# Low-riding longboard: product brief

**Who and why**
- Commuters and relaxed riders want a long skateboard for carving, town travel and gentle hills.
- Pushing and foot-braking tire the legs on a high board, so the feet must ride low.

**Goals and targets**
- Standing surface: no more than 105 mm above the road.
- Level standing area: at least 500 × 200 mm.
- Size: no more than 1,150 mm long and 300 mm wide, for the carton.
- Mass: no more than 4.5 kg.
- Steering: by leaning only. A 10° lean gives a turning radius of 2.5 m or less, and the board runs straight again when the rider stands level.
- The rider can adjust steering stiffness.

**Loads and duty**
- Rider of 100 kg, including the whole weight on one edge or over one end.
- At least 45 mm of road clearance under the standing area with that rider standing level.
- No wheel may touch the deck at any lean.
- Daily outdoor use, with rain and grit.
- Sold to EN 13613.

**Must fit**
- Truck mounting holes: 41.3 × 63.5 mm, for 10-32 screws.
- Replacement wheels: 70 mm across and 51 mm wide, on 608 bearings (8 × 22 × 7 mm) set 10 mm apart.
- Axle ends: 5/16-24 UNF.
- All nuts turn with the common skate tool: 9.5, 12.7 and 14.3 mm across flats.

**Volume and cost**
- 20,000 boards a year.
- Factory cost of no more than €45 a board, packed.

**The maker**
- A sporting-goods factory.
- Its wood press bends in one direction only.
- Final assembly is by hand at benches.

---

## What one wheel must carry

I take 100 kg as 1,000 N. Whether the rider stands over one truck or on one edge, two wheels share the weight, 500 N each if evenly. The worst wheel load comes on one edge at the platform's end: 1,000 × (434 + 286) / 869 = 829 N.

The deck has to be low enough for the feet, high enough to clear the road when it sags, and out of the way of the wheels when it leans.

## Getting the feet down past 70 mm wheels

The truck worked out below stands 96 mm from its mounting sole to the road. With a 14 mm deck and 1 mm of grip tape:

| Layout | Standing height | Verdict |
|---|---|---|
| Flat deck on top of the trucks | 96 + 14 + 1 = 111 mm | Fails 105 mm, even without risers |
| Flat deck, trucks hung through slots | 96 − 5 + 1 = 92 mm | Low enough, but at full lean the wheel's inner lip swings in at deck level to 86·cos 22° − 31·sin 22° − 4 = 64 mm from the centreline, with the lip rounded 4 mm. The neck must be under 128 mm wide, and slotted as well |
| Ends on top of the trucks, platform dropped 32 mm between them | 95.6 + 12.7 + 15 − 32 = 91 mm | Chosen: no slots, and the wheels' inner lips pass beside the ends and below their level |

The 12.7 mm is a riser under each end. The drop must be more than 18 mm for standing height and at most 41 mm for loaded road clearance, so 32 mm leaves room both ways.

Two S-bends of 75 mm radius, at 38°, make the drop. Each takes 93 mm of length. With 572 mm of level platform and two 142 mm ends, the deck is 1,041 mm long.

## A platform that sags but does not ground

The wheelbase is 869 mm. With the rider in the middle, the moment is 1,000 × 0.869 / 4 = 217 Nm. On a 244 × 14 mm section that is 27 MPa. Solid maple breaks at about 100 MPa, and plywood with cross plies somewhat lower.

Sag is FL³/48EI, about 22 mm at an assumed 11 GPa. The 76 mm of clearance becomes 54 mm. A 12 mm deck would sag 35 mm and leave 41 mm, which fails.

The press bends one way, so the platform is flat across. A concave that holds the feet would have to be routed through the face veneers, and I give it up.

## Turning lean into steer

Each hanger turns about an axis slanted to the deck, so tan(steer) = tan(axis angle) × sin(lean).

| Choice | Radius at 10° lean |
|---|---|
| One steering truck, 50° axis | 4.2 m: fails |
| Two steering trucks, 45° axis | 2.5 m: no margin |
| Two steering trucks, 50° axis | 2.1 m: chosen |

The trucks face opposite ways, so the rear axle steers out of the turn. The kingpin stands square to the pivot axis, with its nut toward the board's tip, where a socket reaches it.

A barrel and a cone bushing hold the hanger's seat between them. Each is squeezed 0.8 mm when fitted, to bring the hanger back to centre. The kingpin nut sets the stiffness.

## Stopping before wheel meets wood

With the rider on one edge, a wheel's tread centre is 107.5 mm from the middle. The moment about the pivot axis is 500 × 0.1075 × cos 50° = 35 Nm, more than I expect the bushings to hold alone. At the worst wheel load it is 57 Nm.

The hanger's eye is therefore flared 22° on both faces. At 22° of turn, which is 14.6° of lean, its flanks lie along the kingpin's plain shank and stop it. The brief's 10° lean takes only 15° of turn.

A 30° flare would allow 20.4° of lean and tighter carves. But it would leave about 6 mm between loaded wheel and shoulder, or 2 mm with the flanks cast 0.2 mm over size, and the platform's loaded edge would be perhaps 10 mm from the road.

The deck's shoulders are cut back and its necks narrow to 112 mm. I estimate 25 mm between wheel and neck at the stop, and about 18 mm once the neck twists and the bushings sink. Without the 12.7 mm riser I expect that loaded margin to halve, and the platform would clear the road by only 54 − 12.7 = 41 mm, which fails.

## Axle and hanger

The axle is 7.94 mm for 608 bearings. Where it leaves the hanger it sees 829 × 18.5 mm = 15.3 Nm, or 312 MPa. 42CrMo4 hardened and tempered at 600 °C yields at more than twice that. Shocks and fatigue are not in this sum and must be worked out before release.

The hanger is cast round the knurled axle. It then needs T6 heat treatment at about 540 °C, which the axle's temper survives.

Machining trucks from solid would waste most of the metal and does not suit €45. Pressure die casting is quicker, but its trapped gas blisters in the T6 treatment. Gravity die casting gives near-final shapes that can be treated, and suits the 40,000 of each casting that 20,000 boards a year need.

## Pieces and how they are made

| Piece | Material | Process and what it asks |
|---|---|---|
| Deck | Maple plywood, nine veneers | Pressed at final thickness, drilled, routed, lacquered; one thickness throughout |
| Risers | PA6-GF30 | Injection moulded; thin ribs, draft |
| Baseplates | Aluminium A356-T6 | Gravity die cast, drilled, polished; draft, open hollows |
| Hangers | Aluminium A356-T6 | Gravity die cast round the axle, polished; parted through the web |
| Axles | 42CrMo4, nickel plated | Thread rolled, knurled, hardened, journals ground |
| Pivot cups | TPU | Injection moulded |
| Bushings | Cast polyurethane rubber | Cast and cured; slight taper |
| Cup washers | DC01 steel, zinc plated | Blanked and drawn; one thickness |
| Wheels | Cast polyurethane rubber | Poured round the core; dishes open along the axis |
| Wheel cores | PBT-GF30 | Injection moulded, bearing seats bored |
| Spacers | Aluminium 6061-T6 | Turned from bar; length held closely |

Bought: 608 shielded bearings, splined 3/8-24 kingpins, 10-32 countersunk screws, nylon-insert locknuts, speed washers and grip tape. The T6 treatment is also bought.

## Bench order

1. Stick the grip tape to the deck. Put in the screws and set the risers over them.
2. Press the pivot cup into the baseplate.
3. Set the barrel bushing and large cup washer on the hanger and slide it in, pivot first. Press the kingpin through from the sole side; an eye flared only 22° could jam if rocked over a fixed one. Add the cone bushing, small cup washer and nut.
4. Set the trucks on the screws, nuts toward the tips, and tighten.
5. Build each wheel with bearing, spacer and bearing. Fit it between speed washers and lock it with the axle nut.

## Check against the brief

| Target | Verdict |
|---|---|
| Standing height ≤ 105 mm | Met on the platform: 91 mm |
| Level area ≥ 500 × 200 mm | Met: 572 × 230 mm of gripped surface |
| ≤ 1,150 × 300 mm | Met: 1,041 × 266 mm over the wheels |
| Mass ≤ 4.5 kg | Estimated at 4.0 kg, about half of it deck; to be confirmed by weighing |
| Radius ≤ 2.5 m at 10° | Met: 2.1 m |
| Returns to straight | To be tested |
| Adjustable stiffness | Met: kingpin nut |
| 100 kg rider | To be tested; stress at the steering stop and in the twisted necks is not worked out, and must be first |
| Road clearance ≥ 45 mm, loaded | 54 mm by calculation, at an assumed stiffness and without the bushings' sink; to be measured, with 76 − 45 = 31 mm allowed in all |
| No wheel contact | To be tested: about 18 mm estimated under load |
| Mounting, wheel, bearing, axle and tool sizes | Met as drawn: 41.3 × 63.5 mm holes; 70 × 51 mm wheels; 608s 10 mm apart; 5/16-24 ends; 9.5, 12.7 and 14.3 mm nuts |
| Rain and grit | To be tested |
| EN 13613 | To be tested; edges are rounded and nuts self-locking |
| €45 | Not costed, and must be before release; cast trucks, bought fasteners and a one-way bend serve it |

Weak spots, of which I accept only the third:

- Wheel clearance at the stop depends on the casting. Flanks 0.2 mm over size, the most I allow, let the hanger turn 24° and leave about 16 mm under load. A wheel that catches the deck throws the rider, so before release this clearance must be measured at the stop under 100 kg at the platform's end.
- At full lean the platform's edge is 35 + 41·cos 14.6° − 122·sin 14.6° = 44 mm from the road before sag, and perhaps 23 mm after it, or 20 mm with the largest eye. These figures leave out the deck's twist under a rider on that edge, which could take most of what is left. That twist must be worked out, and the 32 mm drop reduced if it leaves too little. Striking the road would throw the rider too, so this clearance must be measured at the stop too, but with the 100 kg on the edge at mid-length, where the deck sags most, and the board ridden on rough paving. The early stop costs the tightest carves and takes more of the 35 to 57 Nm.
- The flat platform gives the feet less hold than a concave.
- The bearings have shields and no other seal against grit. This stays open: they must change to rubber-sealed 608s unless the shields pass the rain and grit test.

design.py (build123d, millimetres) builds the pieces and their assembly, and ends with product, the parts list, where each made piece names the folder of its shop programs. Its other words: bodies: what moves as one, the first standing still; joins: how the copies of a body hold; joints: a tree, each at 0 in the pose drawn; holds_by: the pair that keeps a setting, or hand, or load; flexible: thin and springy; stops: copies that meet at the end of a range; springs: their two ends; order: each copy with the way it comes from, and how far; show: about six seconds of the product at work; carries: the load of its use; yearly: how many are made in a year; spec: the ratings, loads, sizes and flows of such a product.

FILE: design.py
"""Drop-deck longboard, 41 inch, lying on its riding face: x along the axles, y along the deck."""
from math import acos, cos, degrees, radians, sin, tan

from build123d import *


# Deck: nine maple veneers that run unbroken from end to end and from rail to rail.
DECK_L, DECK_W, DECK_T, EDGE_R = 1041, 244, 14, 5
TONGUE_W, NECK_W, NECK_Y, SHOULDER_Y = 112, 110, 360, 343  # cut back to clear the wheels by about 25 at full lock
NOSE_R, NECK_R, SHOULDER_R = 55, 55, 20
DROP, RAMP_Y, BEND_R = 32, 286, 75  # both radii of an S-bend, at the middle ply
RAMP_ANGLE = degrees(acos(1 - DROP / (2 * BEND_R)))
GRIP_T, GRIP_INSET = 1, 7  # grip tape on the riding face
UNDERSIDE = GRIP_T + DECK_T

# Truck mounting: the standard 41.3 x 63.5 pattern, for 10-32 screws
TRUCK_Y, HOLES_X, HOLES_Y, HOLE_D = 441, 41.3, 63.5, 5.2
SCREW_D, SCREW_PITCH, SCREW_L, SCREW_HEAD_D, SCREW_HEAD_ANGLE = 4.83, 25.4 / 32, 41.3, 9.8, 82
SINK_D = 10.2
PLATE_W, PLATE_L, PLATE_R, FLANGE_T = 56, 79, 5, 4.8
RISER_T, RISER_DRAFT = 12.7, 1
RISER_WALL, RISER_RIB, RISER_HOLE_D = 2, 1.4, 5.4

# Truck. SEAT lies between the bushings: its y is the pivot axis and its z the kingpin.
PIVOT_ANGLE, SEAT_Y, SEAT_Z, STEER = 50, -5.5, 46, 22
SEAT = Location((0, SEAT_Y, SEAT_Z), (PIVOT_ANGLE, 0, 0))
UNF_24 = 25.4 / 24
AXLE_D, AXLE_L, AXLE_Y, AXLE_THREAD_L = 7.94, 245, 19, 9  # 5/16-24 UNF, for 608 bearings
AXLE_WIRE, JOURNAL_L = 8.2, 28  # the ends are ground down from the wire
HANGER_W, BEAM_L, BEAM_D, BEAM_END_D, DRAFT = 178, 70, 17, 14.5, 3
SHIELD_W, SHIELD_WAIST, NOSE_W, NOSE_Y, RIM_H, RIM_W = 54, (25.5, -9), 17, -38.5, 7.5, 4.5
WEB_T, WING_X, WING_Y = 4.5, 54, -16
KEEL_H, KEEL_T, KEEL_TOP, KEEL_L = 16, 6, 54, 124
RING_D, RING_H, SEAT_D, SCOOP_D = 33, 5, 25, 39
SEAT_T, EYE_D = 6, 11  # the web between the bushings, and the waist of its flared eye
PIVOT_D, PIVOT_Y = 11, -46  # centre of the pivot's ball end
SOCKET_D, SOCKET_MOUTH, SOCKET_DEPTH, DRILL_POINT, CUP_FIT = 15, -40, 10, 118, 0.3
BUSHING_D, BUSHING_BORE, CONE_TOP_D, BARREL_H, CONE_H, PRELOAD = 24.5, 9.6, 19.5, 14, 11.5, 0.8
CUP_T, CUP_R, CUP_BORE, LARGE_CUP_D, SMALL_CUP_D = 1.21, 2, 9.9, 20.2, 16.5  # across the flat
KINGPIN_D, KINGPIN_L, KINGPIN_AF, KINGPIN_HEAD_H, KINGPIN_HOLE = 9.53, 65, 14.29, 6, 9.6  # 3/8-24 UNF
KINGPIN_THREAD_L, SPLINE_D, SPLINE_L = 16, 9.68, 10  # the shank is plain where it passes the hanger
BOSS_D, BOSS_FACE, HEAD_SEAT, POCKET_W = 23, -(SEAT_T / 2 + BARREL_H + CUP_T), -40, 15.1
NUT_SEAT = SEAT_T / 2 + CONE_H + CUP_T
TOWER_SIDE = [(-9, 0), (37.5, 0), (29.5, 50), (7, 50)]  # (y, z)
HOUSING_SIDE = [(-43, 0), (0, 0), (0, 24), (-39, 24), (-50, 5.5)]  # (y, z)
HOUSING_W, HOUSING_DRAFT, CROWN_R, BLEND_R = 28, 6, 24, 1.5
PLINTH_W, PLINTH_L, PLINTH_H, GUSSET_Y, GUSSET_H = 33, 32, 7.5, 8, 26
MOUNTING_NUT, AXLE_NUT, KINGPIN_NUT = (9.53, 6), (12.7, 6.35), (KINGPIN_AF, 7)  # across flats, height

# Wheel: z runs outward from the face of the inner bearing
WHEEL_D, WHEEL_W, INNER_DISH, INNER_LIP_R, OUTER_LIP_R = 70, 51, 8, 4, 3
BEARING_BORE, BEARING_D, BEARING_W, BEARING_FIT, SEAT_LEAD = 8, 22, 7, 0.03, 0.5  # bearing 608, a push fit
SPACER_L, SPACER_D, SPACER_EDGE, SLIP_BORE, WASHER_D, WASHER_T = 10, 11.1, 0.2, 8.2, 12, 1
CORE_L = 2 * BEARING_W + SPACER_L
BORE_DEPTH = BEARING_W + 0.1  # the spacer takes the nut's force before the shoulders can load the balls
CORE_D, CORE_BORE, KEY_D, KEY_T, KEY_HOLE_D, KEY_HOLES = 26.5, 19.2, 40, 2.5, 3.5, 8

AXLE_PLACE = Location((0, AXLE_Y, 0), (0, 90, 0))
ON_FLOOR = (Align.CENTER, Align.CENTER, Align.MIN)
HANGING = (Align.CENTER, Align.CENTER, Align.MAX)


def deck_outline(inset=0):
    """Plan of the deck: a parallel platform, shoulders, necks that clear the wheels, and round ends."""
    corners = [(DECK_W / 2, SHOULDER_Y), (NECK_W / 2, NECK_Y), (TONGUE_W / 2 + 2, DECK_L / 2)]
    with BuildSketch() as plan:
        half = corners + [(-x, y) for x, y in reversed(corners)]
        Polygon(*half, *[(-x, -y) for x, y in half], align=None)
        for (x, y), radius in zip(corners, (SHOULDER_R, NECK_R, NOSE_R)):
            fillet([v for v in plan.vertices() if abs(abs(v.X) - x) + abs(abs(v.Y) - y) < 0.01], radius)
        if inset:
            offset(amount=-inset)
    return plan.sketch


def deck_layer(depth, thickness):
    """An untrimmed layer of the deck's form that begins at depth below its underside."""
    with BuildPart() as layer:
        with BuildSketch(Plane.YZ):
            with BuildLine():
                sides = []
                for d in (depth, depth + thickness):
                    platform = Line((0, UNDERSIDE + DROP - d), (RAMP_Y, UNDERSIDE + DROP - d))
                    crest = JernArc(platform @ 1, (1, 0), BEND_R + DECK_T / 2 - d, -RAMP_ANGLE)
                    foot = JernArc(crest @ 1, crest % 1, BEND_R - DECK_T / 2 + d, RAMP_ANGLE)
                    sides.append((platform @ 0, Line(foot @ 1, (DECK_L / 2 + 4, UNDERSIDE - d)) @ 1))
                for a, b in zip(*sides):
                    Line(a, b)
            make_face()
        extrude(amount=DECK_W / 2 + 4, both=True)
        mirror(about=Plane.XZ)
    return layer.part


def mount_holes():
    return [(x * HOLES_X / 2, y * HOLES_Y / 2) for x in (-1, 1) for y in (-1, 1)]


DECK_HOLES = [(x, y + end * TRUCK_Y) for end in (-1, 1) for x, y in mount_holes()]


def make_deck():
    with BuildPart() as deck:
        add(deck_layer(0, DECK_T))
        extrude(deck_outline(), UNDERSIDE + DROP + 1, dir=(0, 0, 1), mode=Mode.INTERSECT)
        walls = [f for f in deck.faces() if abs(f.normal_at().Z) < 0.01]
        rim = [e for f in walls for e in f.edges() if abs((e % 0.5).Z) < 0.9]
        fillet(rim, EDGE_R)
        with Locations(Plane.XY.offset(GRIP_T).rotated((0, 180, 0))), Locations(*DECK_HOLES):
            CounterSinkHole(HOLE_D / 2, SINK_D / 2, DECK_T, SCREW_HEAD_ANGLE)
    return deck.part


def make_grip_tape():
    with BuildPart() as tape:
        add(deck_layer(DECK_T, GRIP_T))
        with BuildSketch():
            add(deck_outline(GRIP_INSET))
            with Locations(*DECK_HOLES):
                Circle(SINK_D / 2, mode=Mode.SUBTRACT)
        extrude(amount=UNDERSIDE + DROP, both=True, mode=Mode.INTERSECT)
    return tape.part


def make_riser():
    """An egg-crate under a skin, open toward the deck, with a full-height boss round each screw."""
    width, length, rib_pitch, opening = PLATE_W + 0.5, PLATE_L + 0.5, HOLES_Y / 3, (13, 13)
    with BuildPart() as riser:
        with BuildSketch():
            RectangleRounded(width, length, PLATE_R)
        extrude(amount=RISER_T, taper=RISER_DRAFT)
        with BuildSketch():
            RectangleRounded(width - 2 * RISER_WALL, length - 2 * RISER_WALL, PLATE_R - RISER_WALL)
            with GridLocations(HOLES_X, 0, 2, 1):
                Rectangle(RISER_RIB, HOLES_Y, mode=Mode.SUBTRACT)
            with GridLocations(0, rib_pitch, 1, 4):
                Rectangle(width, RISER_RIB, mode=Mode.SUBTRACT)
            with Locations(*mount_holes()):
                Circle(RISER_HOLE_D / 2 + RISER_RIB, mode=Mode.SUBTRACT)
        extrude(amount=RISER_T - RISER_WALL, taper=RISER_DRAFT, mode=Mode.SUBTRACT)
        with Locations(*mount_holes()):
            Cone(RISER_HOLE_D / 2 + 0.15, RISER_HOLE_D / 2, RISER_T, align=ON_FLOOR, mode=Mode.SUBTRACT)
        with BuildSketch(Plane.XY.offset(RISER_T)), GridLocations(HOLES_X / 2, 0, 2, 1):  # openings, where the baseplate covers them
            RectangleRounded(*opening, 3)
        extrude(amount=-RISER_WALL, taper=-RISER_DRAFT, mode=Mode.SUBTRACT)
    return riser.part


def flared(width, length, angle):
    """Corners of a face that hangs from the x axis and widens downward."""
    foot = width / 2 + length * tan(radians(angle))
    return [(width / 2, 0), (-width / 2, 0), (-foot, -length), (foot, -length)]


def kingpin_tower():
    with BuildPart() as tower:
        with BuildSketch(Plane(SEAT).offset(BOSS_FACE)):
            with BuildLine():
                right, left, *feet = flared(BOSS_D, 45, 4)
                Polyline(left, *feet, right)
                TangentArc(right, left, tangent=Vector(right) - Vector(feet[1]))
            make_face()
        extrude(amount=-55)
        with BuildSketch(Plane.YZ):
            Polygon(*TOWER_SIDE, align=None)
        extrude(amount=PLATE_W, both=True, mode=Mode.INTERSECT)
        fillet([e for e in tower.edges() if e.bounding_box().max.Z > FLANGE_T and not 0 < e.center().Y < 30], BLEND_R)
    return tower.part


def pivot_housing():
    """A crowned block that leans along the pivot axis and overhangs the flange."""
    with BuildPart() as housing:
        with BuildSketch(), Locations((0, -PLATE_L / 2)):
            Rectangle(HOUSING_W, 60)
        extrude(amount=26, taper=HOUSING_DRAFT)
        with BuildSketch(Plane.YZ):
            Polygon(*HOUSING_SIDE, align=None)
        extrude(amount=PLATE_W, both=True, mode=Mode.INTERSECT)
        top, chin = (Vector(0, *p) for p in HOUSING_SIDE[3:])
        with BuildSketch(Plane(chin, (1, 0, 0), top - chin)), Locations((0, CROWN_R - 0.1)):
            Circle(CROWN_R)
        extrude(amount=60, both=True, mode=Mode.INTERSECT)
        split(bisect_by=Plane(SEAT * Plane.XZ.offset(-SOCKET_MOUTH).location))
        fillet([e for e in housing.edges() if e.bounding_box().max.Z > 15], 2)
    return housing.part


def baseplate_body():
    """The baseplate's outside: flange, gussets, kingpin tower, plinth and pivot housing."""
    with BuildPart() as plinth:
        with BuildSketch(Plane.XY.offset(FLANGE_T)), Locations((0, GUSSET_Y - PLINTH_L / 2)):
            RectangleRounded(PLINTH_W, PLINTH_L, 4)
        extrude(amount=PLINTH_H - FLANGE_T, taper=20)
        fillet(plinth.edges().group_by(Axis.Z)[-1], BLEND_R)
    with BuildPart() as body:
        with BuildSketch():
            RectangleRounded(PLATE_W, PLATE_L, PLATE_R)
        extrude(amount=FLANGE_T, taper=DRAFT)
        fillet(body.edges().group_by(Axis.Z)[-1], 1)
        for z, size in ((FLANGE_T, (PLATE_W - 9, 6)), (GUSSET_H, (BOSS_D - 1, 3))):
            with BuildSketch(Plane.XY.offset(z)), Locations((0, GUSSET_Y)):
                RectangleRounded(*size, 1.2)
        loft()
        for feature in (kingpin_tower(), plinth.part, pivot_housing()):
            add(feature)
            fillet([e for e in body.edges(Select.NEW) if e.center().Z > FLANGE_T - 0.01], BLEND_R)
    return body.part


def baseplate_hollows():
    """The open pocket that keys the kingpin's head."""
    corner = POCKET_W / 2 * tan(radians(30))
    with BuildPart() as hollows:
        with BuildSketch(Plane(SEAT).offset(HEAD_SEAT)), Locations((0, corner)):
            right, *others = flared(POCKET_W, 35, DRAFT)
            Polygon(right, (0, corner), *others, align=None)
        extrude(amount=-35)
        split(bisect_by=Plane((0, 18.5, 0), z_dir=(0, 1, -tan(radians(2 * DRAFT)))))
        for z, y, size in ((0, 4.5, (19, 19)), (21, 7.5, (14, 10))):
            with BuildSketch(Plane.XY.offset(z)), Locations((0, y)):
                RectangleRounded(*size, 3)
        loft()
        fillet([e for e in hollows.edges() if e.bounding_box().min.Z > 20 and e.center().Y < 15], BLEND_R)
    return hollows.part


def socket_outline(d=SOCKET_D):
    """Half section of the drilled pivot socket, below its mouth."""
    point = SOCKET_D / 2 / tan(radians(DRILL_POINT / 2))
    return [(0, 0), (0, -SOCKET_DEPTH - point), (d / 2, -SOCKET_DEPTH), (d / 2, 0)]


def make_baseplate():
    with BuildPart() as plate:
        add(baseplate_body())
        add(baseplate_hollows(), mode=Mode.SUBTRACT)
        with Locations(*mount_holes()):
            Cylinder(HOLE_D / 2, FLANGE_T, align=ON_FLOOR, mode=Mode.SUBTRACT)
        with Locations(SEAT):
            Cylinder(KINGPIN_HOLE / 2, -HEAD_SEAT, align=HANGING, mode=Mode.SUBTRACT)
        with BuildSketch(Plane(SEAT * Pos(0, SOCKET_MOUTH))):
            Polygon(*socket_outline(), align=None)
        revolve(axis=Axis.Y.located(SEAT), mode=Mode.SUBTRACT)
    return plate.part


def shield(inset):
    """Plan of the hanger's shield, from the axle down to the nose."""
    with BuildSketch() as plan:
        with BuildLine():
            points = [(SHIELD_W / 2 - inset, AXLE_Y), (SHIELD_WAIST[0] - inset, SHIELD_WAIST[1]), (NOSE_W / 2 - 0.7 * inset, NOSE_Y + inset)]
            right = ThreePointArc(*points)
            left = ThreePointArc(*[(-x, y) for x, y in reversed(points)])
            Line(right @ 1, left @ 0)
            Line(left @ 1, right @ 0)
        make_face()
        fillet(plan.vertices().group_by(Axis.Y)[0], 5)
    return plan.sketch


def hanger_beam():
    """The round beam over the axle, thickest in the middle; its ends bear on the speed washers only."""
    end, r = HANGER_W / 2, BEAM_END_D / 2
    with BuildPart() as beam:
        with BuildSketch(), Locations((0, AXLE_Y)):
            Polygon((-end, 0), (end, 0), (end, r - 1), (end - 1, r), (BEAM_L / 2, BEAM_D / 2), (-BEAM_L / 2, BEAM_D / 2), (1 - end, r), (-end, r - 1), align=None)
        revolve(axis=Axis((0, AXLE_Y, 0), (1, 0, 0)))
    return beam.part


def make_hanger():
    """Parted in the plane of the web, which holds the axle and the pivot."""
    with BuildPart() as hanger:
        loft([shield(0), Pos(0, 0, RIM_H) * shield(0.5)])
        loft([Pos(0, 0, WEB_T / 2) * shield(RIM_W + 1.5), Pos(0, 0, RIM_H) * shield(RIM_W)], mode=Mode.SUBTRACT)
        rim = [e for e in hanger.edges() if e.center().Y < AXLE_Y - 1 and e.bounding_box().min.Z > 1 and e.bounding_box().size.Z < 0.1]
        fillet(rim, BLEND_R)
        with BuildSketch():  # wings
            Polygon((WING_X, AXLE_Y - 8), (WING_X, AXLE_Y), (SHIELD_WAIST[0] - 1, AXLE_Y), (SHIELD_WAIST[0] - 4, WING_Y), align=None)
            mirror(about=Plane.YZ)
        extrude(amount=WEB_T / 2, taper=2 * DRAFT)
        fillet([e for e in hanger.edges(Select.NEW) if e.bounding_box().min.Z > 1 and e.length > 20], BLEND_R)
        Cone(RING_D / 2 + 1, RING_D / 2 - 1, RING_H, align=ON_FLOOR)
        fillet(hanger.edges().filter_by_position(Axis.Z, RING_H - 0.01, RING_H + 0.01).filter_by(GeomType.CIRCLE), 1)
        mirror(about=Plane.XY)
        add(hanger_beam())
        for z, size in ((-BEAM_END_D / 2 + 1, (KEEL_L, KEEL_T)), (-KEEL_H, (KEEL_TOP, KEEL_T - 2))):  # keel on the deck side
            with BuildSketch(Plane.XY.offset(z)), Locations((0, AXLE_Y)):
                RectangleRounded(*size, BLEND_R)
        loft()
        with Locations((0, PIVOT_Y, 0)):
            Sphere(PIVOT_D / 2, rotation=(-90, 0, 0))
            Cylinder(PIVOT_D / 2, NOSE_Y - PIVOT_Y + 2, rotation=(-90, 0, 0), align=ON_FLOOR)
        with BuildSketch(Plane.XZ):  # bushing seats, and the eye: if the bushings are overcome, its flanks lie along the kingpin's plain shank
            root, flare = KINGPIN_D / 2 / cos(radians(STEER)), tan(radians(STEER))
            eye = [(0, 0), (EYE_D / 2, 0), (EYE_D / 2, (EYE_D / 2 - root) / flare), (root + flare * SEAT_T / 2, SEAT_T / 2)]
            seat = eye + [(SEAT_D / 2, SEAT_T / 2), (SEAT_D / 2 + 1, RING_H + 0.3)]
            Polygon(*seat, (SCOOP_D / 2, RIM_H + 1.5), (0, RIM_H + 1.5), align=None)
            Polygon(*[(r, -z) for r, z in reversed(seat + [(SEAT_D / 2 + 2.5, RIM_H + 1.5), (0, RIM_H + 1.5)])], align=None)
        revolve(axis=Axis.Z, mode=Mode.SUBTRACT)
        add(AXLE_PLACE * make_axle(), mode=Mode.SUBTRACT)
    return hanger.part


def make_axle():
    """The knurl that keys its middle in the hanger is drawn plain."""
    with BuildPart() as axle:
        Cylinder(AXLE_D / 2, AXLE_L)
        chamfer(axle.edges().filter_by(GeomType.CIRCLE), 0.7)
        Cylinder(AXLE_WIRE / 2, AXLE_L - 2 * (AXLE_THREAD_L + JOURNAL_L))
    return axle.part


def make_pivot_cup():
    """Pressed to the floor of the socket, which takes the pivot's thrust; its lip lies on the mouth at z = 0."""
    lip, bore, centre = 1, PIVOT_D / 2 + 0.1, PIVOT_Y - SOCKET_MOUTH + 0.1
    with BuildPart() as cup:
        with BuildSketch(Plane.XZ):
            Polygon(*socket_outline(SOCKET_D + CUP_FIT), align=None)
            Rectangle(SOCKET_D / 2 + lip, lip, align=Align.MIN)
            with Locations((0, centre + PIVOT_D)):
                SlotCenterToCenter(2 * PIVOT_D, 2 * bore, rotation=90, mode=Mode.SUBTRACT)
        revolve(axis=Axis.Z)
    return cup.part


def make_bushing(height, outer_d):
    """Stands in the hanger's seat on z = 0, at its free height; the round end lies in a cup washer."""
    with BuildPart() as bushing:
        with BuildSketch(Plane.XZ) as section:
            top = height + PRELOAD
            Polygon((BUSHING_BORE / 2 + 0.2, 0), (BUSHING_D / 2, 0), (outer_d / 2, top), (BUSHING_BORE / 2, top), align=None)
            fillet(section.vertices().group_by(Axis.Y)[-1].sort_by(Axis.X)[-1], CUP_R)
        revolve(axis=Axis.Z)
    return bushing.part


def make_barrel_bushing():
    return make_bushing(BARREL_H, BUSHING_D - 0.5)


def make_cone_bushing():
    return make_bushing(CONE_H, CONE_TOP_D)


def cup_section(flat_d, z):
    """Half section of what lies above a cup washer's outer (z = 0) or inner (z = CUP_T) face."""
    with BuildSketch(Plane.XZ) as section:
        with Locations((0, z)):
            Rectangle(flat_d / 2 + CUP_R + CUP_T - z, 20, align=Align.MIN)
        fillet(section.vertices().group_by(Axis.Y)[0].sort_by(Axis.X)[-1], CUP_R + CUP_T - z)
    return section.sketch


def make_cup_washer(flat_d):
    """The rim is turned up square, round the end of the bushing."""
    with BuildPart() as washer:
        revolve(cup_section(flat_d, 0), Axis.Z)
        revolve(cup_section(flat_d, CUP_T), Axis.Z, mode=Mode.SUBTRACT)
        split(bisect_by=Plane.XY.offset(CUP_T + CUP_R), keep=Keep.BOTTOM)
        Hole(CUP_BORE / 2)
    return washer.part


def make_large_cup_washer():
    return make_cup_washer(LARGE_CUP_D)


def make_small_cup_washer():
    return make_cup_washer(SMALL_CUP_D)


def make_wheel_core():
    """Two seats for 608 bearings, and a holed flange that keys the urethane."""
    seat, middle = (BEARING_D - BEARING_FIT) / 2, CORE_L / 2
    with BuildPart() as core:
        with BuildSketch(Plane.XZ):
            Polygon((seat + SEAT_LEAD, 0), (CORE_D / 2, 0), (CORE_D / 2 + 0.2, middle - KEY_T / 2), (KEY_D / 2, middle - KEY_T / 2), (KEY_D / 2, middle),
                    (CORE_BORE / 2, middle), (CORE_BORE / 2 + 0.1, BORE_DEPTH), (seat, BORE_DEPTH), (seat, SEAT_LEAD), align=None)
        revolve(axis=Axis.Z)
        mirror(about=Plane.XY.offset(middle))
        with Locations((0, 0, middle)), PolarLocations((KEY_D + CORE_D) / 4, KEY_HOLES):
            Cylinder(KEY_HOLE_D / 2, KEY_T, mode=Mode.SUBTRACT)
    return core.part


def wheel_body():
    """The wheel's outside: a shallow inner dish, the tread, and a deep outer dish round the nut."""
    inner, outer, hub = -INNER_DISH, WHEEL_W - INNER_DISH, CORE_D / 2
    corners = [((hub + 3, 0), 5), ((25, inner), 3), ((WHEEL_D / 2, inner), INNER_LIP_R), ((WHEEL_D / 2, outer), OUTER_LIP_R), ((30, outer), 3), ((hub + 1, outer - 8), 3)]
    with BuildPart() as wheel:
        with BuildSketch(Plane.XZ) as section:
            Polygon((0, 0), *[p for p, _ in corners], (hub, CORE_L), (0, CORE_L), align=None)
            for point, radius in corners:
                fillet(section.vertices().sort_by_distance(point)[0], radius)
        revolve(axis=Axis.Z)
    return wheel.part


def make_wheel():
    with BuildPart() as wheel:
        add(wheel_body())
        add(make_wheel_core(), mode=Mode.SUBTRACT)
        Cylinder(CORE_D / 2 - 1, CORE_L, align=ON_FLOOR, mode=Mode.SUBTRACT)
    return wheel.part


def make_ring(bore, outside, height, edge=0):
    with BuildPart() as ring:
        Cylinder(outside / 2, height, align=ON_FLOOR)
        Hole(bore / 2)
        if edge:
            chamfer(ring.edges().filter_by(GeomType.CIRCLE), edge)
    return ring.part


def make_spacer():
    with BuildPart() as spacer:
        add(make_ring(SLIP_BORE, SPACER_D, SPACER_L))
        chamfer(spacer.edges().filter_by(GeomType.CIRCLE).group_by(SortBy.RADIUS)[-1], SPACER_EDGE)
    return spacer.part


def make_bearing_outer():
    """Outer ring of a 608 with its two sunk shields."""
    with BuildPart() as ring:
        add(make_ring(13, BEARING_D, BEARING_W, 0.3))
        with Locations((0, 0, 0), (0, 0, BEARING_W)):
            Cylinder(9.6, 0.6, mode=Mode.SUBTRACT)
    return ring.part

def hexagon(af, height):
    with BuildPart() as head:
        with BuildSketch():
            RegularPolygon(af / 2, 6, major_radius=False, rotation=90)
        extrude(amount=height)
        with BuildSketch(Plane.XZ):
            Polygon((0, 0), (af / 2, 0), (af * 0.6, af * 0.06), (af * 0.6, height - af * 0.06), (af / 2, height), (0, height), align=None)
        revolve(axis=Axis.Z, mode=Mode.INTERSECT)
    return head.part


def make_locknut(d, af, height):
    with BuildPart() as nut:
        Cylinder(0.47 * af, height, align=ON_FLOOR)
        fillet(nut.edges().sort_by(Axis.Z)[-1], 0.08 * af)
        add(hexagon(af, 0.68 * height))
        Hole(d / 2)
    return nut.part

def make_kingpin():
    """The splines under the head, 9.9 over their crests, cut into the baseplate; they are drawn plain, at their mean diameter."""
    with BuildPart() as bolt:
        Cylinder(KINGPIN_D / 2, KINGPIN_L, align=HANGING)
        chamfer(bolt.edges().sort_by(Axis.Z)[0], 0.7)
        Cylinder(SPLINE_D / 2, SPLINE_L, align=HANGING)
        add(hexagon(KINGPIN_AF, KINGPIN_HEAD_H))
    return bolt.part


def make_mounting_screw():
    head_h = (SCREW_HEAD_D - SCREW_D) / 2 / tan(radians(SCREW_HEAD_ANGLE / 2))
    with BuildPart() as screw:
        Cylinder(SCREW_D / 2, SCREW_L, align=HANGING)
        chamfer(screw.edges().sort_by(Axis.Z)[0], 0.5)
        Cone(SCREW_D / 2, SCREW_HEAD_D / 2, head_h, align=HANGING)
        with BuildSketch():
            RegularPolygon(3.18 / 2, 6, major_radius=False)
        extrude(amount=-2, mode=Mode.SUBTRACT)
    return screw.part


# Places. Truck 1 is the near one; wheels 1 and 2 are on it.
FLIP = Rot(180, 0, 0)
TRUCKS = [Rot(0, 0, turn) * Pos(0, -TRUCK_Y, UNDERSIDE + RISER_T) for turn in (0, 180)]
SEATS = [truck * SEAT for truck in TRUCKS]
HUBS = [seat * Pos(side * (HANGER_W / 2 + WASHER_T), AXLE_Y, 0) * Rot(0, side * 90, 0) for seat in SEATS for side in (-1, 1)]
BOLTS = [truck * Pos(x, y) for truck in TRUCKS for x, y in mount_holes()]
SCREW_SUNK = (SINK_D - SCREW_HEAD_D) / 2 / tan(radians(SCREW_HEAD_ANGLE / 2))
BEARINGS = [hub * Pos(0, 0, z) for hub in HUBS for z in (0, CORE_L - BEARING_W)]


def copies(piece, places, shift=Location()):
    return [place * shift * piece for place in places]


if __name__ == "__main__":
    assembly = Compound(children=[
        Location() * make_deck(),  # Deck-1
        Location() * make_grip_tape(),  # Grip tape-1
        *copies(make_riser(), TRUCKS, Pos(0, 0, -RISER_T)),  # Riser
        *copies(make_baseplate(), TRUCKS),  # Baseplate
        *copies(make_mounting_screw(), BOLTS, Pos(0, 0, SCREW_SUNK - RISER_T - DECK_T) * FLIP),  # Mounting screw
        *copies(make_locknut(SCREW_D, *MOUNTING_NUT), BOLTS, Pos(0, 0, FLANGE_T)),  # Mounting nut
        *copies(make_pivot_cup(), SEATS, Pos(0, SOCKET_MOUTH) * Rot(-90, 0, 0)),  # Pivot cup
        *copies(make_kingpin(), SEATS, Pos(0, 0, HEAD_SEAT) * FLIP),  # Kingpin
        *copies(make_large_cup_washer(), SEATS, Pos(0, 0, BOSS_FACE)),  # Large cup washer
        *copies(make_barrel_bushing(), SEATS, Pos(0, 0, -SEAT_T / 2) * FLIP),  # Barrel bushing
        *copies(make_hanger(), SEATS),  # Hanger
        *copies(make_axle(), SEATS, AXLE_PLACE),  # Axle
        *copies(make_cone_bushing(), SEATS, Pos(0, 0, SEAT_T / 2)),  # Cone bushing
        *copies(make_small_cup_washer(), SEATS, Pos(0, 0, NUT_SEAT) * FLIP),  # Small cup washer
        *copies(make_locknut(KINGPIN_D, *KINGPIN_NUT), SEATS, Pos(0, 0, NUT_SEAT)),  # Kingpin nut
        *copies(make_wheel(), HUBS),  # Wheel
        *copies(make_wheel_core(), HUBS),  # Wheel core
        *copies(make_bearing_outer(), BEARINGS),  # Bearing outer ring
        *copies(make_ring(BEARING_BORE, 12.5, BEARING_W, 0.2), BEARINGS),  # Bearing inner ring
        *copies(make_spacer(), HUBS, Pos(0, 0, BEARING_W)),  # Spacer
        *copies(make_ring(SLIP_BORE, WASHER_D, WASHER_T), [hub * Pos(0, 0, z) for hub in HUBS for z in (-WASHER_T, CORE_L)]),  # Speed washer
        *copies(make_locknut(AXLE_D, *AXLE_NUT), HUBS, Pos(0, 0, CORE_L + WASHER_T)),  # Axle nut
    ])


def named(piece, *numbers):
    return [f"{piece}-{n}" for n in numbers]


def thread(male, d, pitch, start, end):
    return {"male": male, "d": d, "pitch": pitch, "from": [0, 0, start], "to": [0, 0, end]}


def locknut(name, d, pitch, size):
    # The top third of the thread is the nylon ring
    return {"bought": f"nylon-insert locknut {name}", "material": "steel", "finish": "zinc steel", "threads": [thread(False, d, pitch, 0, size[1])]}


def axis_of(place, way):
    return {"at": list(place.position), "axis": list(way.located(place).direction)}


def truck_steps(t):
    pivot, kingpin = (way.located(SEATS[t - 1]).direction for way in (Axis.Y, Axis.Z))
    return [
        {"put": named("Baseplate", t)},
        {"put": named("Pivot cup", t), "from": list(pivot), "travel": 20},
        {"group": f"hanger {t}", "steps": [
            {"put": named("Axle", t)},
            {"put": named("Hanger", t), "from": [1, 0, 0], "travel": AXLE_L},  # cast round the axle, not slid on
            {"put": named("Barrel bushing", t), "from": list(-kingpin), "travel": 20},
            {"put": named("Large cup washer", t), "from": list(-kingpin), "travel": 20}]},
        {"put": [f"@hanger {t}"], "from": list(pivot), "travel": 80},
        {"put": named("Kingpin", t), "from": list(-kingpin), "travel": 80},
        *[{"put": named(piece, t), "from": list(kingpin), "travel": 30} for piece in ("Cone bushing", "Small cup washer", "Kingpin nut")]]


def wheel_steps(w):
    out = Axis.Z.located(HUBS[w - 1]).direction
    bearing = lambda n: named("Bearing outer ring", n) + named("Bearing inner ring", n)
    return [
        {"put": named("Speed washer", 2 * w - 1), "from": list(out), "travel": 40},
        {"group": f"wheel {w}", "steps": [
            {"put": named("Wheel core", w)},
            {"put": named("Wheel", w), "from": list(out), "travel": 60},  # cast round the core, not slid on
            {"put": bearing(2 * w - 1), "from": list(-out), "travel": 20},
            {"put": named("Spacer", w), "from": list(out), "travel": 40},
            {"put": bearing(2 * w), "from": list(out), "travel": 30}]},
        *[{"put": put, "from": list(out), "travel": 50} for put in ([f"@wheel {w}"], named("Speed washer", 2 * w), named("Axle nut", w))]]


UP, DOWN, WHEELS, EIGHT = [0, 0, 1], [0, 0, -1], range(1, 5), range(1, 9)
product = {
    "name": "Drop-deck longboard",
    "yearly": 20000,
    "pieces": {
        "Deck": {"folder": "deck", "material": "plywood", "finish": "#241a1a paint"},  # maple plies under a dark lacquer, with a clear edge
        "Grip tape": {"bought": "self-adhesive grip tape, 80 grit, 10 inch roll", "material": "PET", "finish": "black plastic", "flexible": True},  # rolled on, trimmed with a knife and pierced
        "Riser": {"folder": "riser", "material": "PA6-GF30", "finish": "black plastic"},
        "Baseplate": {"folder": "baseplate", "material": "aluminium A356", "finish": "polished aluminium"},
        "Hanger": {"folder": "hanger", "material": "aluminium A356", "finish": "polished aluminium"},
        "Axle": {"folder": "axle", "material": "alloy steel 42CrMo4", "finish": "nickel",
                 "threads": [thread(True, AXLE_D, UNF_24, end * AXLE_L / 2, end * (AXLE_L / 2 - AXLE_THREAD_L)) for end in (-1, 1)]},
        "Pivot cup": {"folder": "pivot_cup", "material": "TPU", "finish": "black plastic"},
        "Barrel bushing": {"folder": "barrel_bushing", "material": "rubber", "finish": "white plastic"},
        "Cone bushing": {"folder": "cone_bushing", "material": "rubber", "finish": "white plastic"},
        "Large cup washer": {"folder": "large_cup_washer", "material": "steel DC01", "finish": "zinc steel"},
        "Small cup washer": {"folder": "small_cup_washer", "material": "steel DC01", "finish": "zinc steel"},
        "Wheel": {"folder": "wheel", "material": "rubber", "finish": "#ff5510 plastic"},
        "Wheel core": {"folder": "wheel_core", "material": "PBT-GF30", "finish": "#ff5510 plastic"},
        "Spacer": {"folder": "spacer", "material": "aluminium 6061-T6", "finish": "aluminium"},
        "Bearing outer ring": {"bought": "BEARING 608"},  # one shielded unit with the inner ring; balls and cage left out
        "Bearing inner ring": {"bought": "BEARING 608"},
        "Speed washer": {"bought": "shim washer 8.2 x 12 x 1", "material": "steel", "finish": "zinc steel"},
        "Kingpin": {"bought": "splined kingpin bolt 3/8-24 UNF x 65, grade 8", "material": "steel", "finish": "zinc steel", "threads": [thread(True, KINGPIN_D, UNF_24, KINGPIN_THREAD_L - KINGPIN_L, -KINGPIN_L)]},
        "Mounting screw": {"bought": "countersunk socket screw 10-32 UNF x 1 5/8", "material": "steel", "finish": "blackened steel", "threads": [thread(True, SCREW_D, SCREW_PITCH, 22 - SCREW_L, -SCREW_L)]},
        "Kingpin nut": locknut("3/8-24 UNF, thin", KINGPIN_D, UNF_24, KINGPIN_NUT),  # the rider turns it to set the steering's stiffness; it stands at one setting
        "Axle nut": locknut("5/16-24 UNF, thin", AXLE_D, UNF_24, AXLE_NUT),
        "Mounting nut": locknut("10-32 UNF", SCREW_D, SCREW_PITCH, MOUNTING_NUT)},
    "bodies": {
        "deck": ["Deck-1"],
        **{f"hanger {t}": named("Hanger", t) + named("Axle", t) + named("Spacer", 2 * t - 1, 2 * t) + named("Axle nut", 2 * t - 1, 2 * t)
           + named("Bearing inner ring", *range(4 * t - 3, 4 * t + 1)) + named("Speed washer", *range(4 * t - 3, 4 * t + 1)) for t in (1, 2)},
        **{f"wheel {w}": named("Wheel", w) + named("Wheel core", w) + named("Bearing outer ring", 2 * w - 1, 2 * w) for w in WHEELS}},
    "joins": [
        ["Grip tape-1", "Deck-1", "glue"],
        *[[f"Hanger-{t}", f"Axle-{t}", "overmould"] for t in (1, 2)],  # aluminium cast onto the knurl
        *[[f"{piece}-{t}", f"Baseplate-{t}", "press"] for piece in ("Pivot cup", "Kingpin") for t in (1, 2)],
        *[[f"Wheel-{w}", f"Wheel core-{w}", "overmould"] for w in WHEELS],
        *[[f"Bearing outer ring-{n}", f"Wheel core-{(n + 1) // 2}", "press"] for n in EIGHT]],
    "joints": [
        # A hanger floats between its pivot cup and its bushings, which centre it
        *[{"name": f"steer {t}", "type": "hinge", "on": "deck", "moves": f"hanger {t}", **axis_of(SEATS[t - 1], Axis.Y), "range": [-STEER, STEER],
           "holds_by": [f"Barrel bushing-{t}", f"Hanger-{t}"]} for t in (1, 2)],
        *[{"name": f"roll {w}", "type": "hinge", "on": f"hanger {(w + 1) // 2}", "moves": f"wheel {w}", "at": list(HUBS[w - 1].position), "axis": [1, 0, 0]} for w in WHEELS]],
    # The bushings are squeezed on one side as the hanger turns, not end to end
    "springs": [{"copy": f"{piece}-{t}", "from": ["deck", list((SEATS[t - 1] * Pos(0, 0, side * (SEAT_T / 2 + height))).position)],
                 "to": [f"hanger {t}", list((SEATS[t - 1] * Pos(0, 0, side * SEAT_T / 2)).position)]}
                for t in (1, 2) for piece, side, height in (("Barrel bushing", -1, BARREL_H), ("Cone bushing", 1, CONE_H))],
    "stops": [{"joint": f"steer {t}", "at": at, "between": [f"Hanger-{t}", f"Kingpin-{t}"]} for t in (1, 2) for at in (-STEER, STEER)],
    "order": [
        {"put": ["Deck-1"]},
        {"put": ["Grip tape-1"], "from": DOWN, "travel": 50},
        {"put": named("Mounting screw", *EIGHT), "from": DOWN, "travel": 50},
        {"put": named("Riser", 1, 2), "from": UP, "travel": 40},
        *[step for t in (1, 2) for step in ({"group": f"truck {t}", "steps": truck_steps(t)}, {"put": [f"@truck {t}"], "from": UP, "travel": 40})],
        {"put": named("Mounting nut", *EIGHT), "from": UP, "travel": 100},
        *[step for w in WHEELS for step in wheel_steps(w)]],
    "show": [{"move": {"steer 1": steer, "steer 2": -steer, **{f"roll {w}": turn for w in WHEELS}}, "seconds": seconds}
             for steer, turn, seconds in ((0, 360, 1), (20, 900, 1.5), (-20, 1620, 2), (0, 2160, 1.5))],
    "carries": [{"on": named("Wheel", *WHEELS), "newtons": 1000}, {"on": ["Deck-1"], "newtons": 1000}],
    "spec": {"size": [2 * (HANGER_W / 2 + WASHER_T + WHEEL_W - INNER_DISH), DECK_L, None], "grams": 4000, "use": "vehicle, outdoor",
             "loads": [{"joint": "steer 1", "newton_metres": 35}]},  # on either truck, with the rider's whole weight over the wheels of one side
}
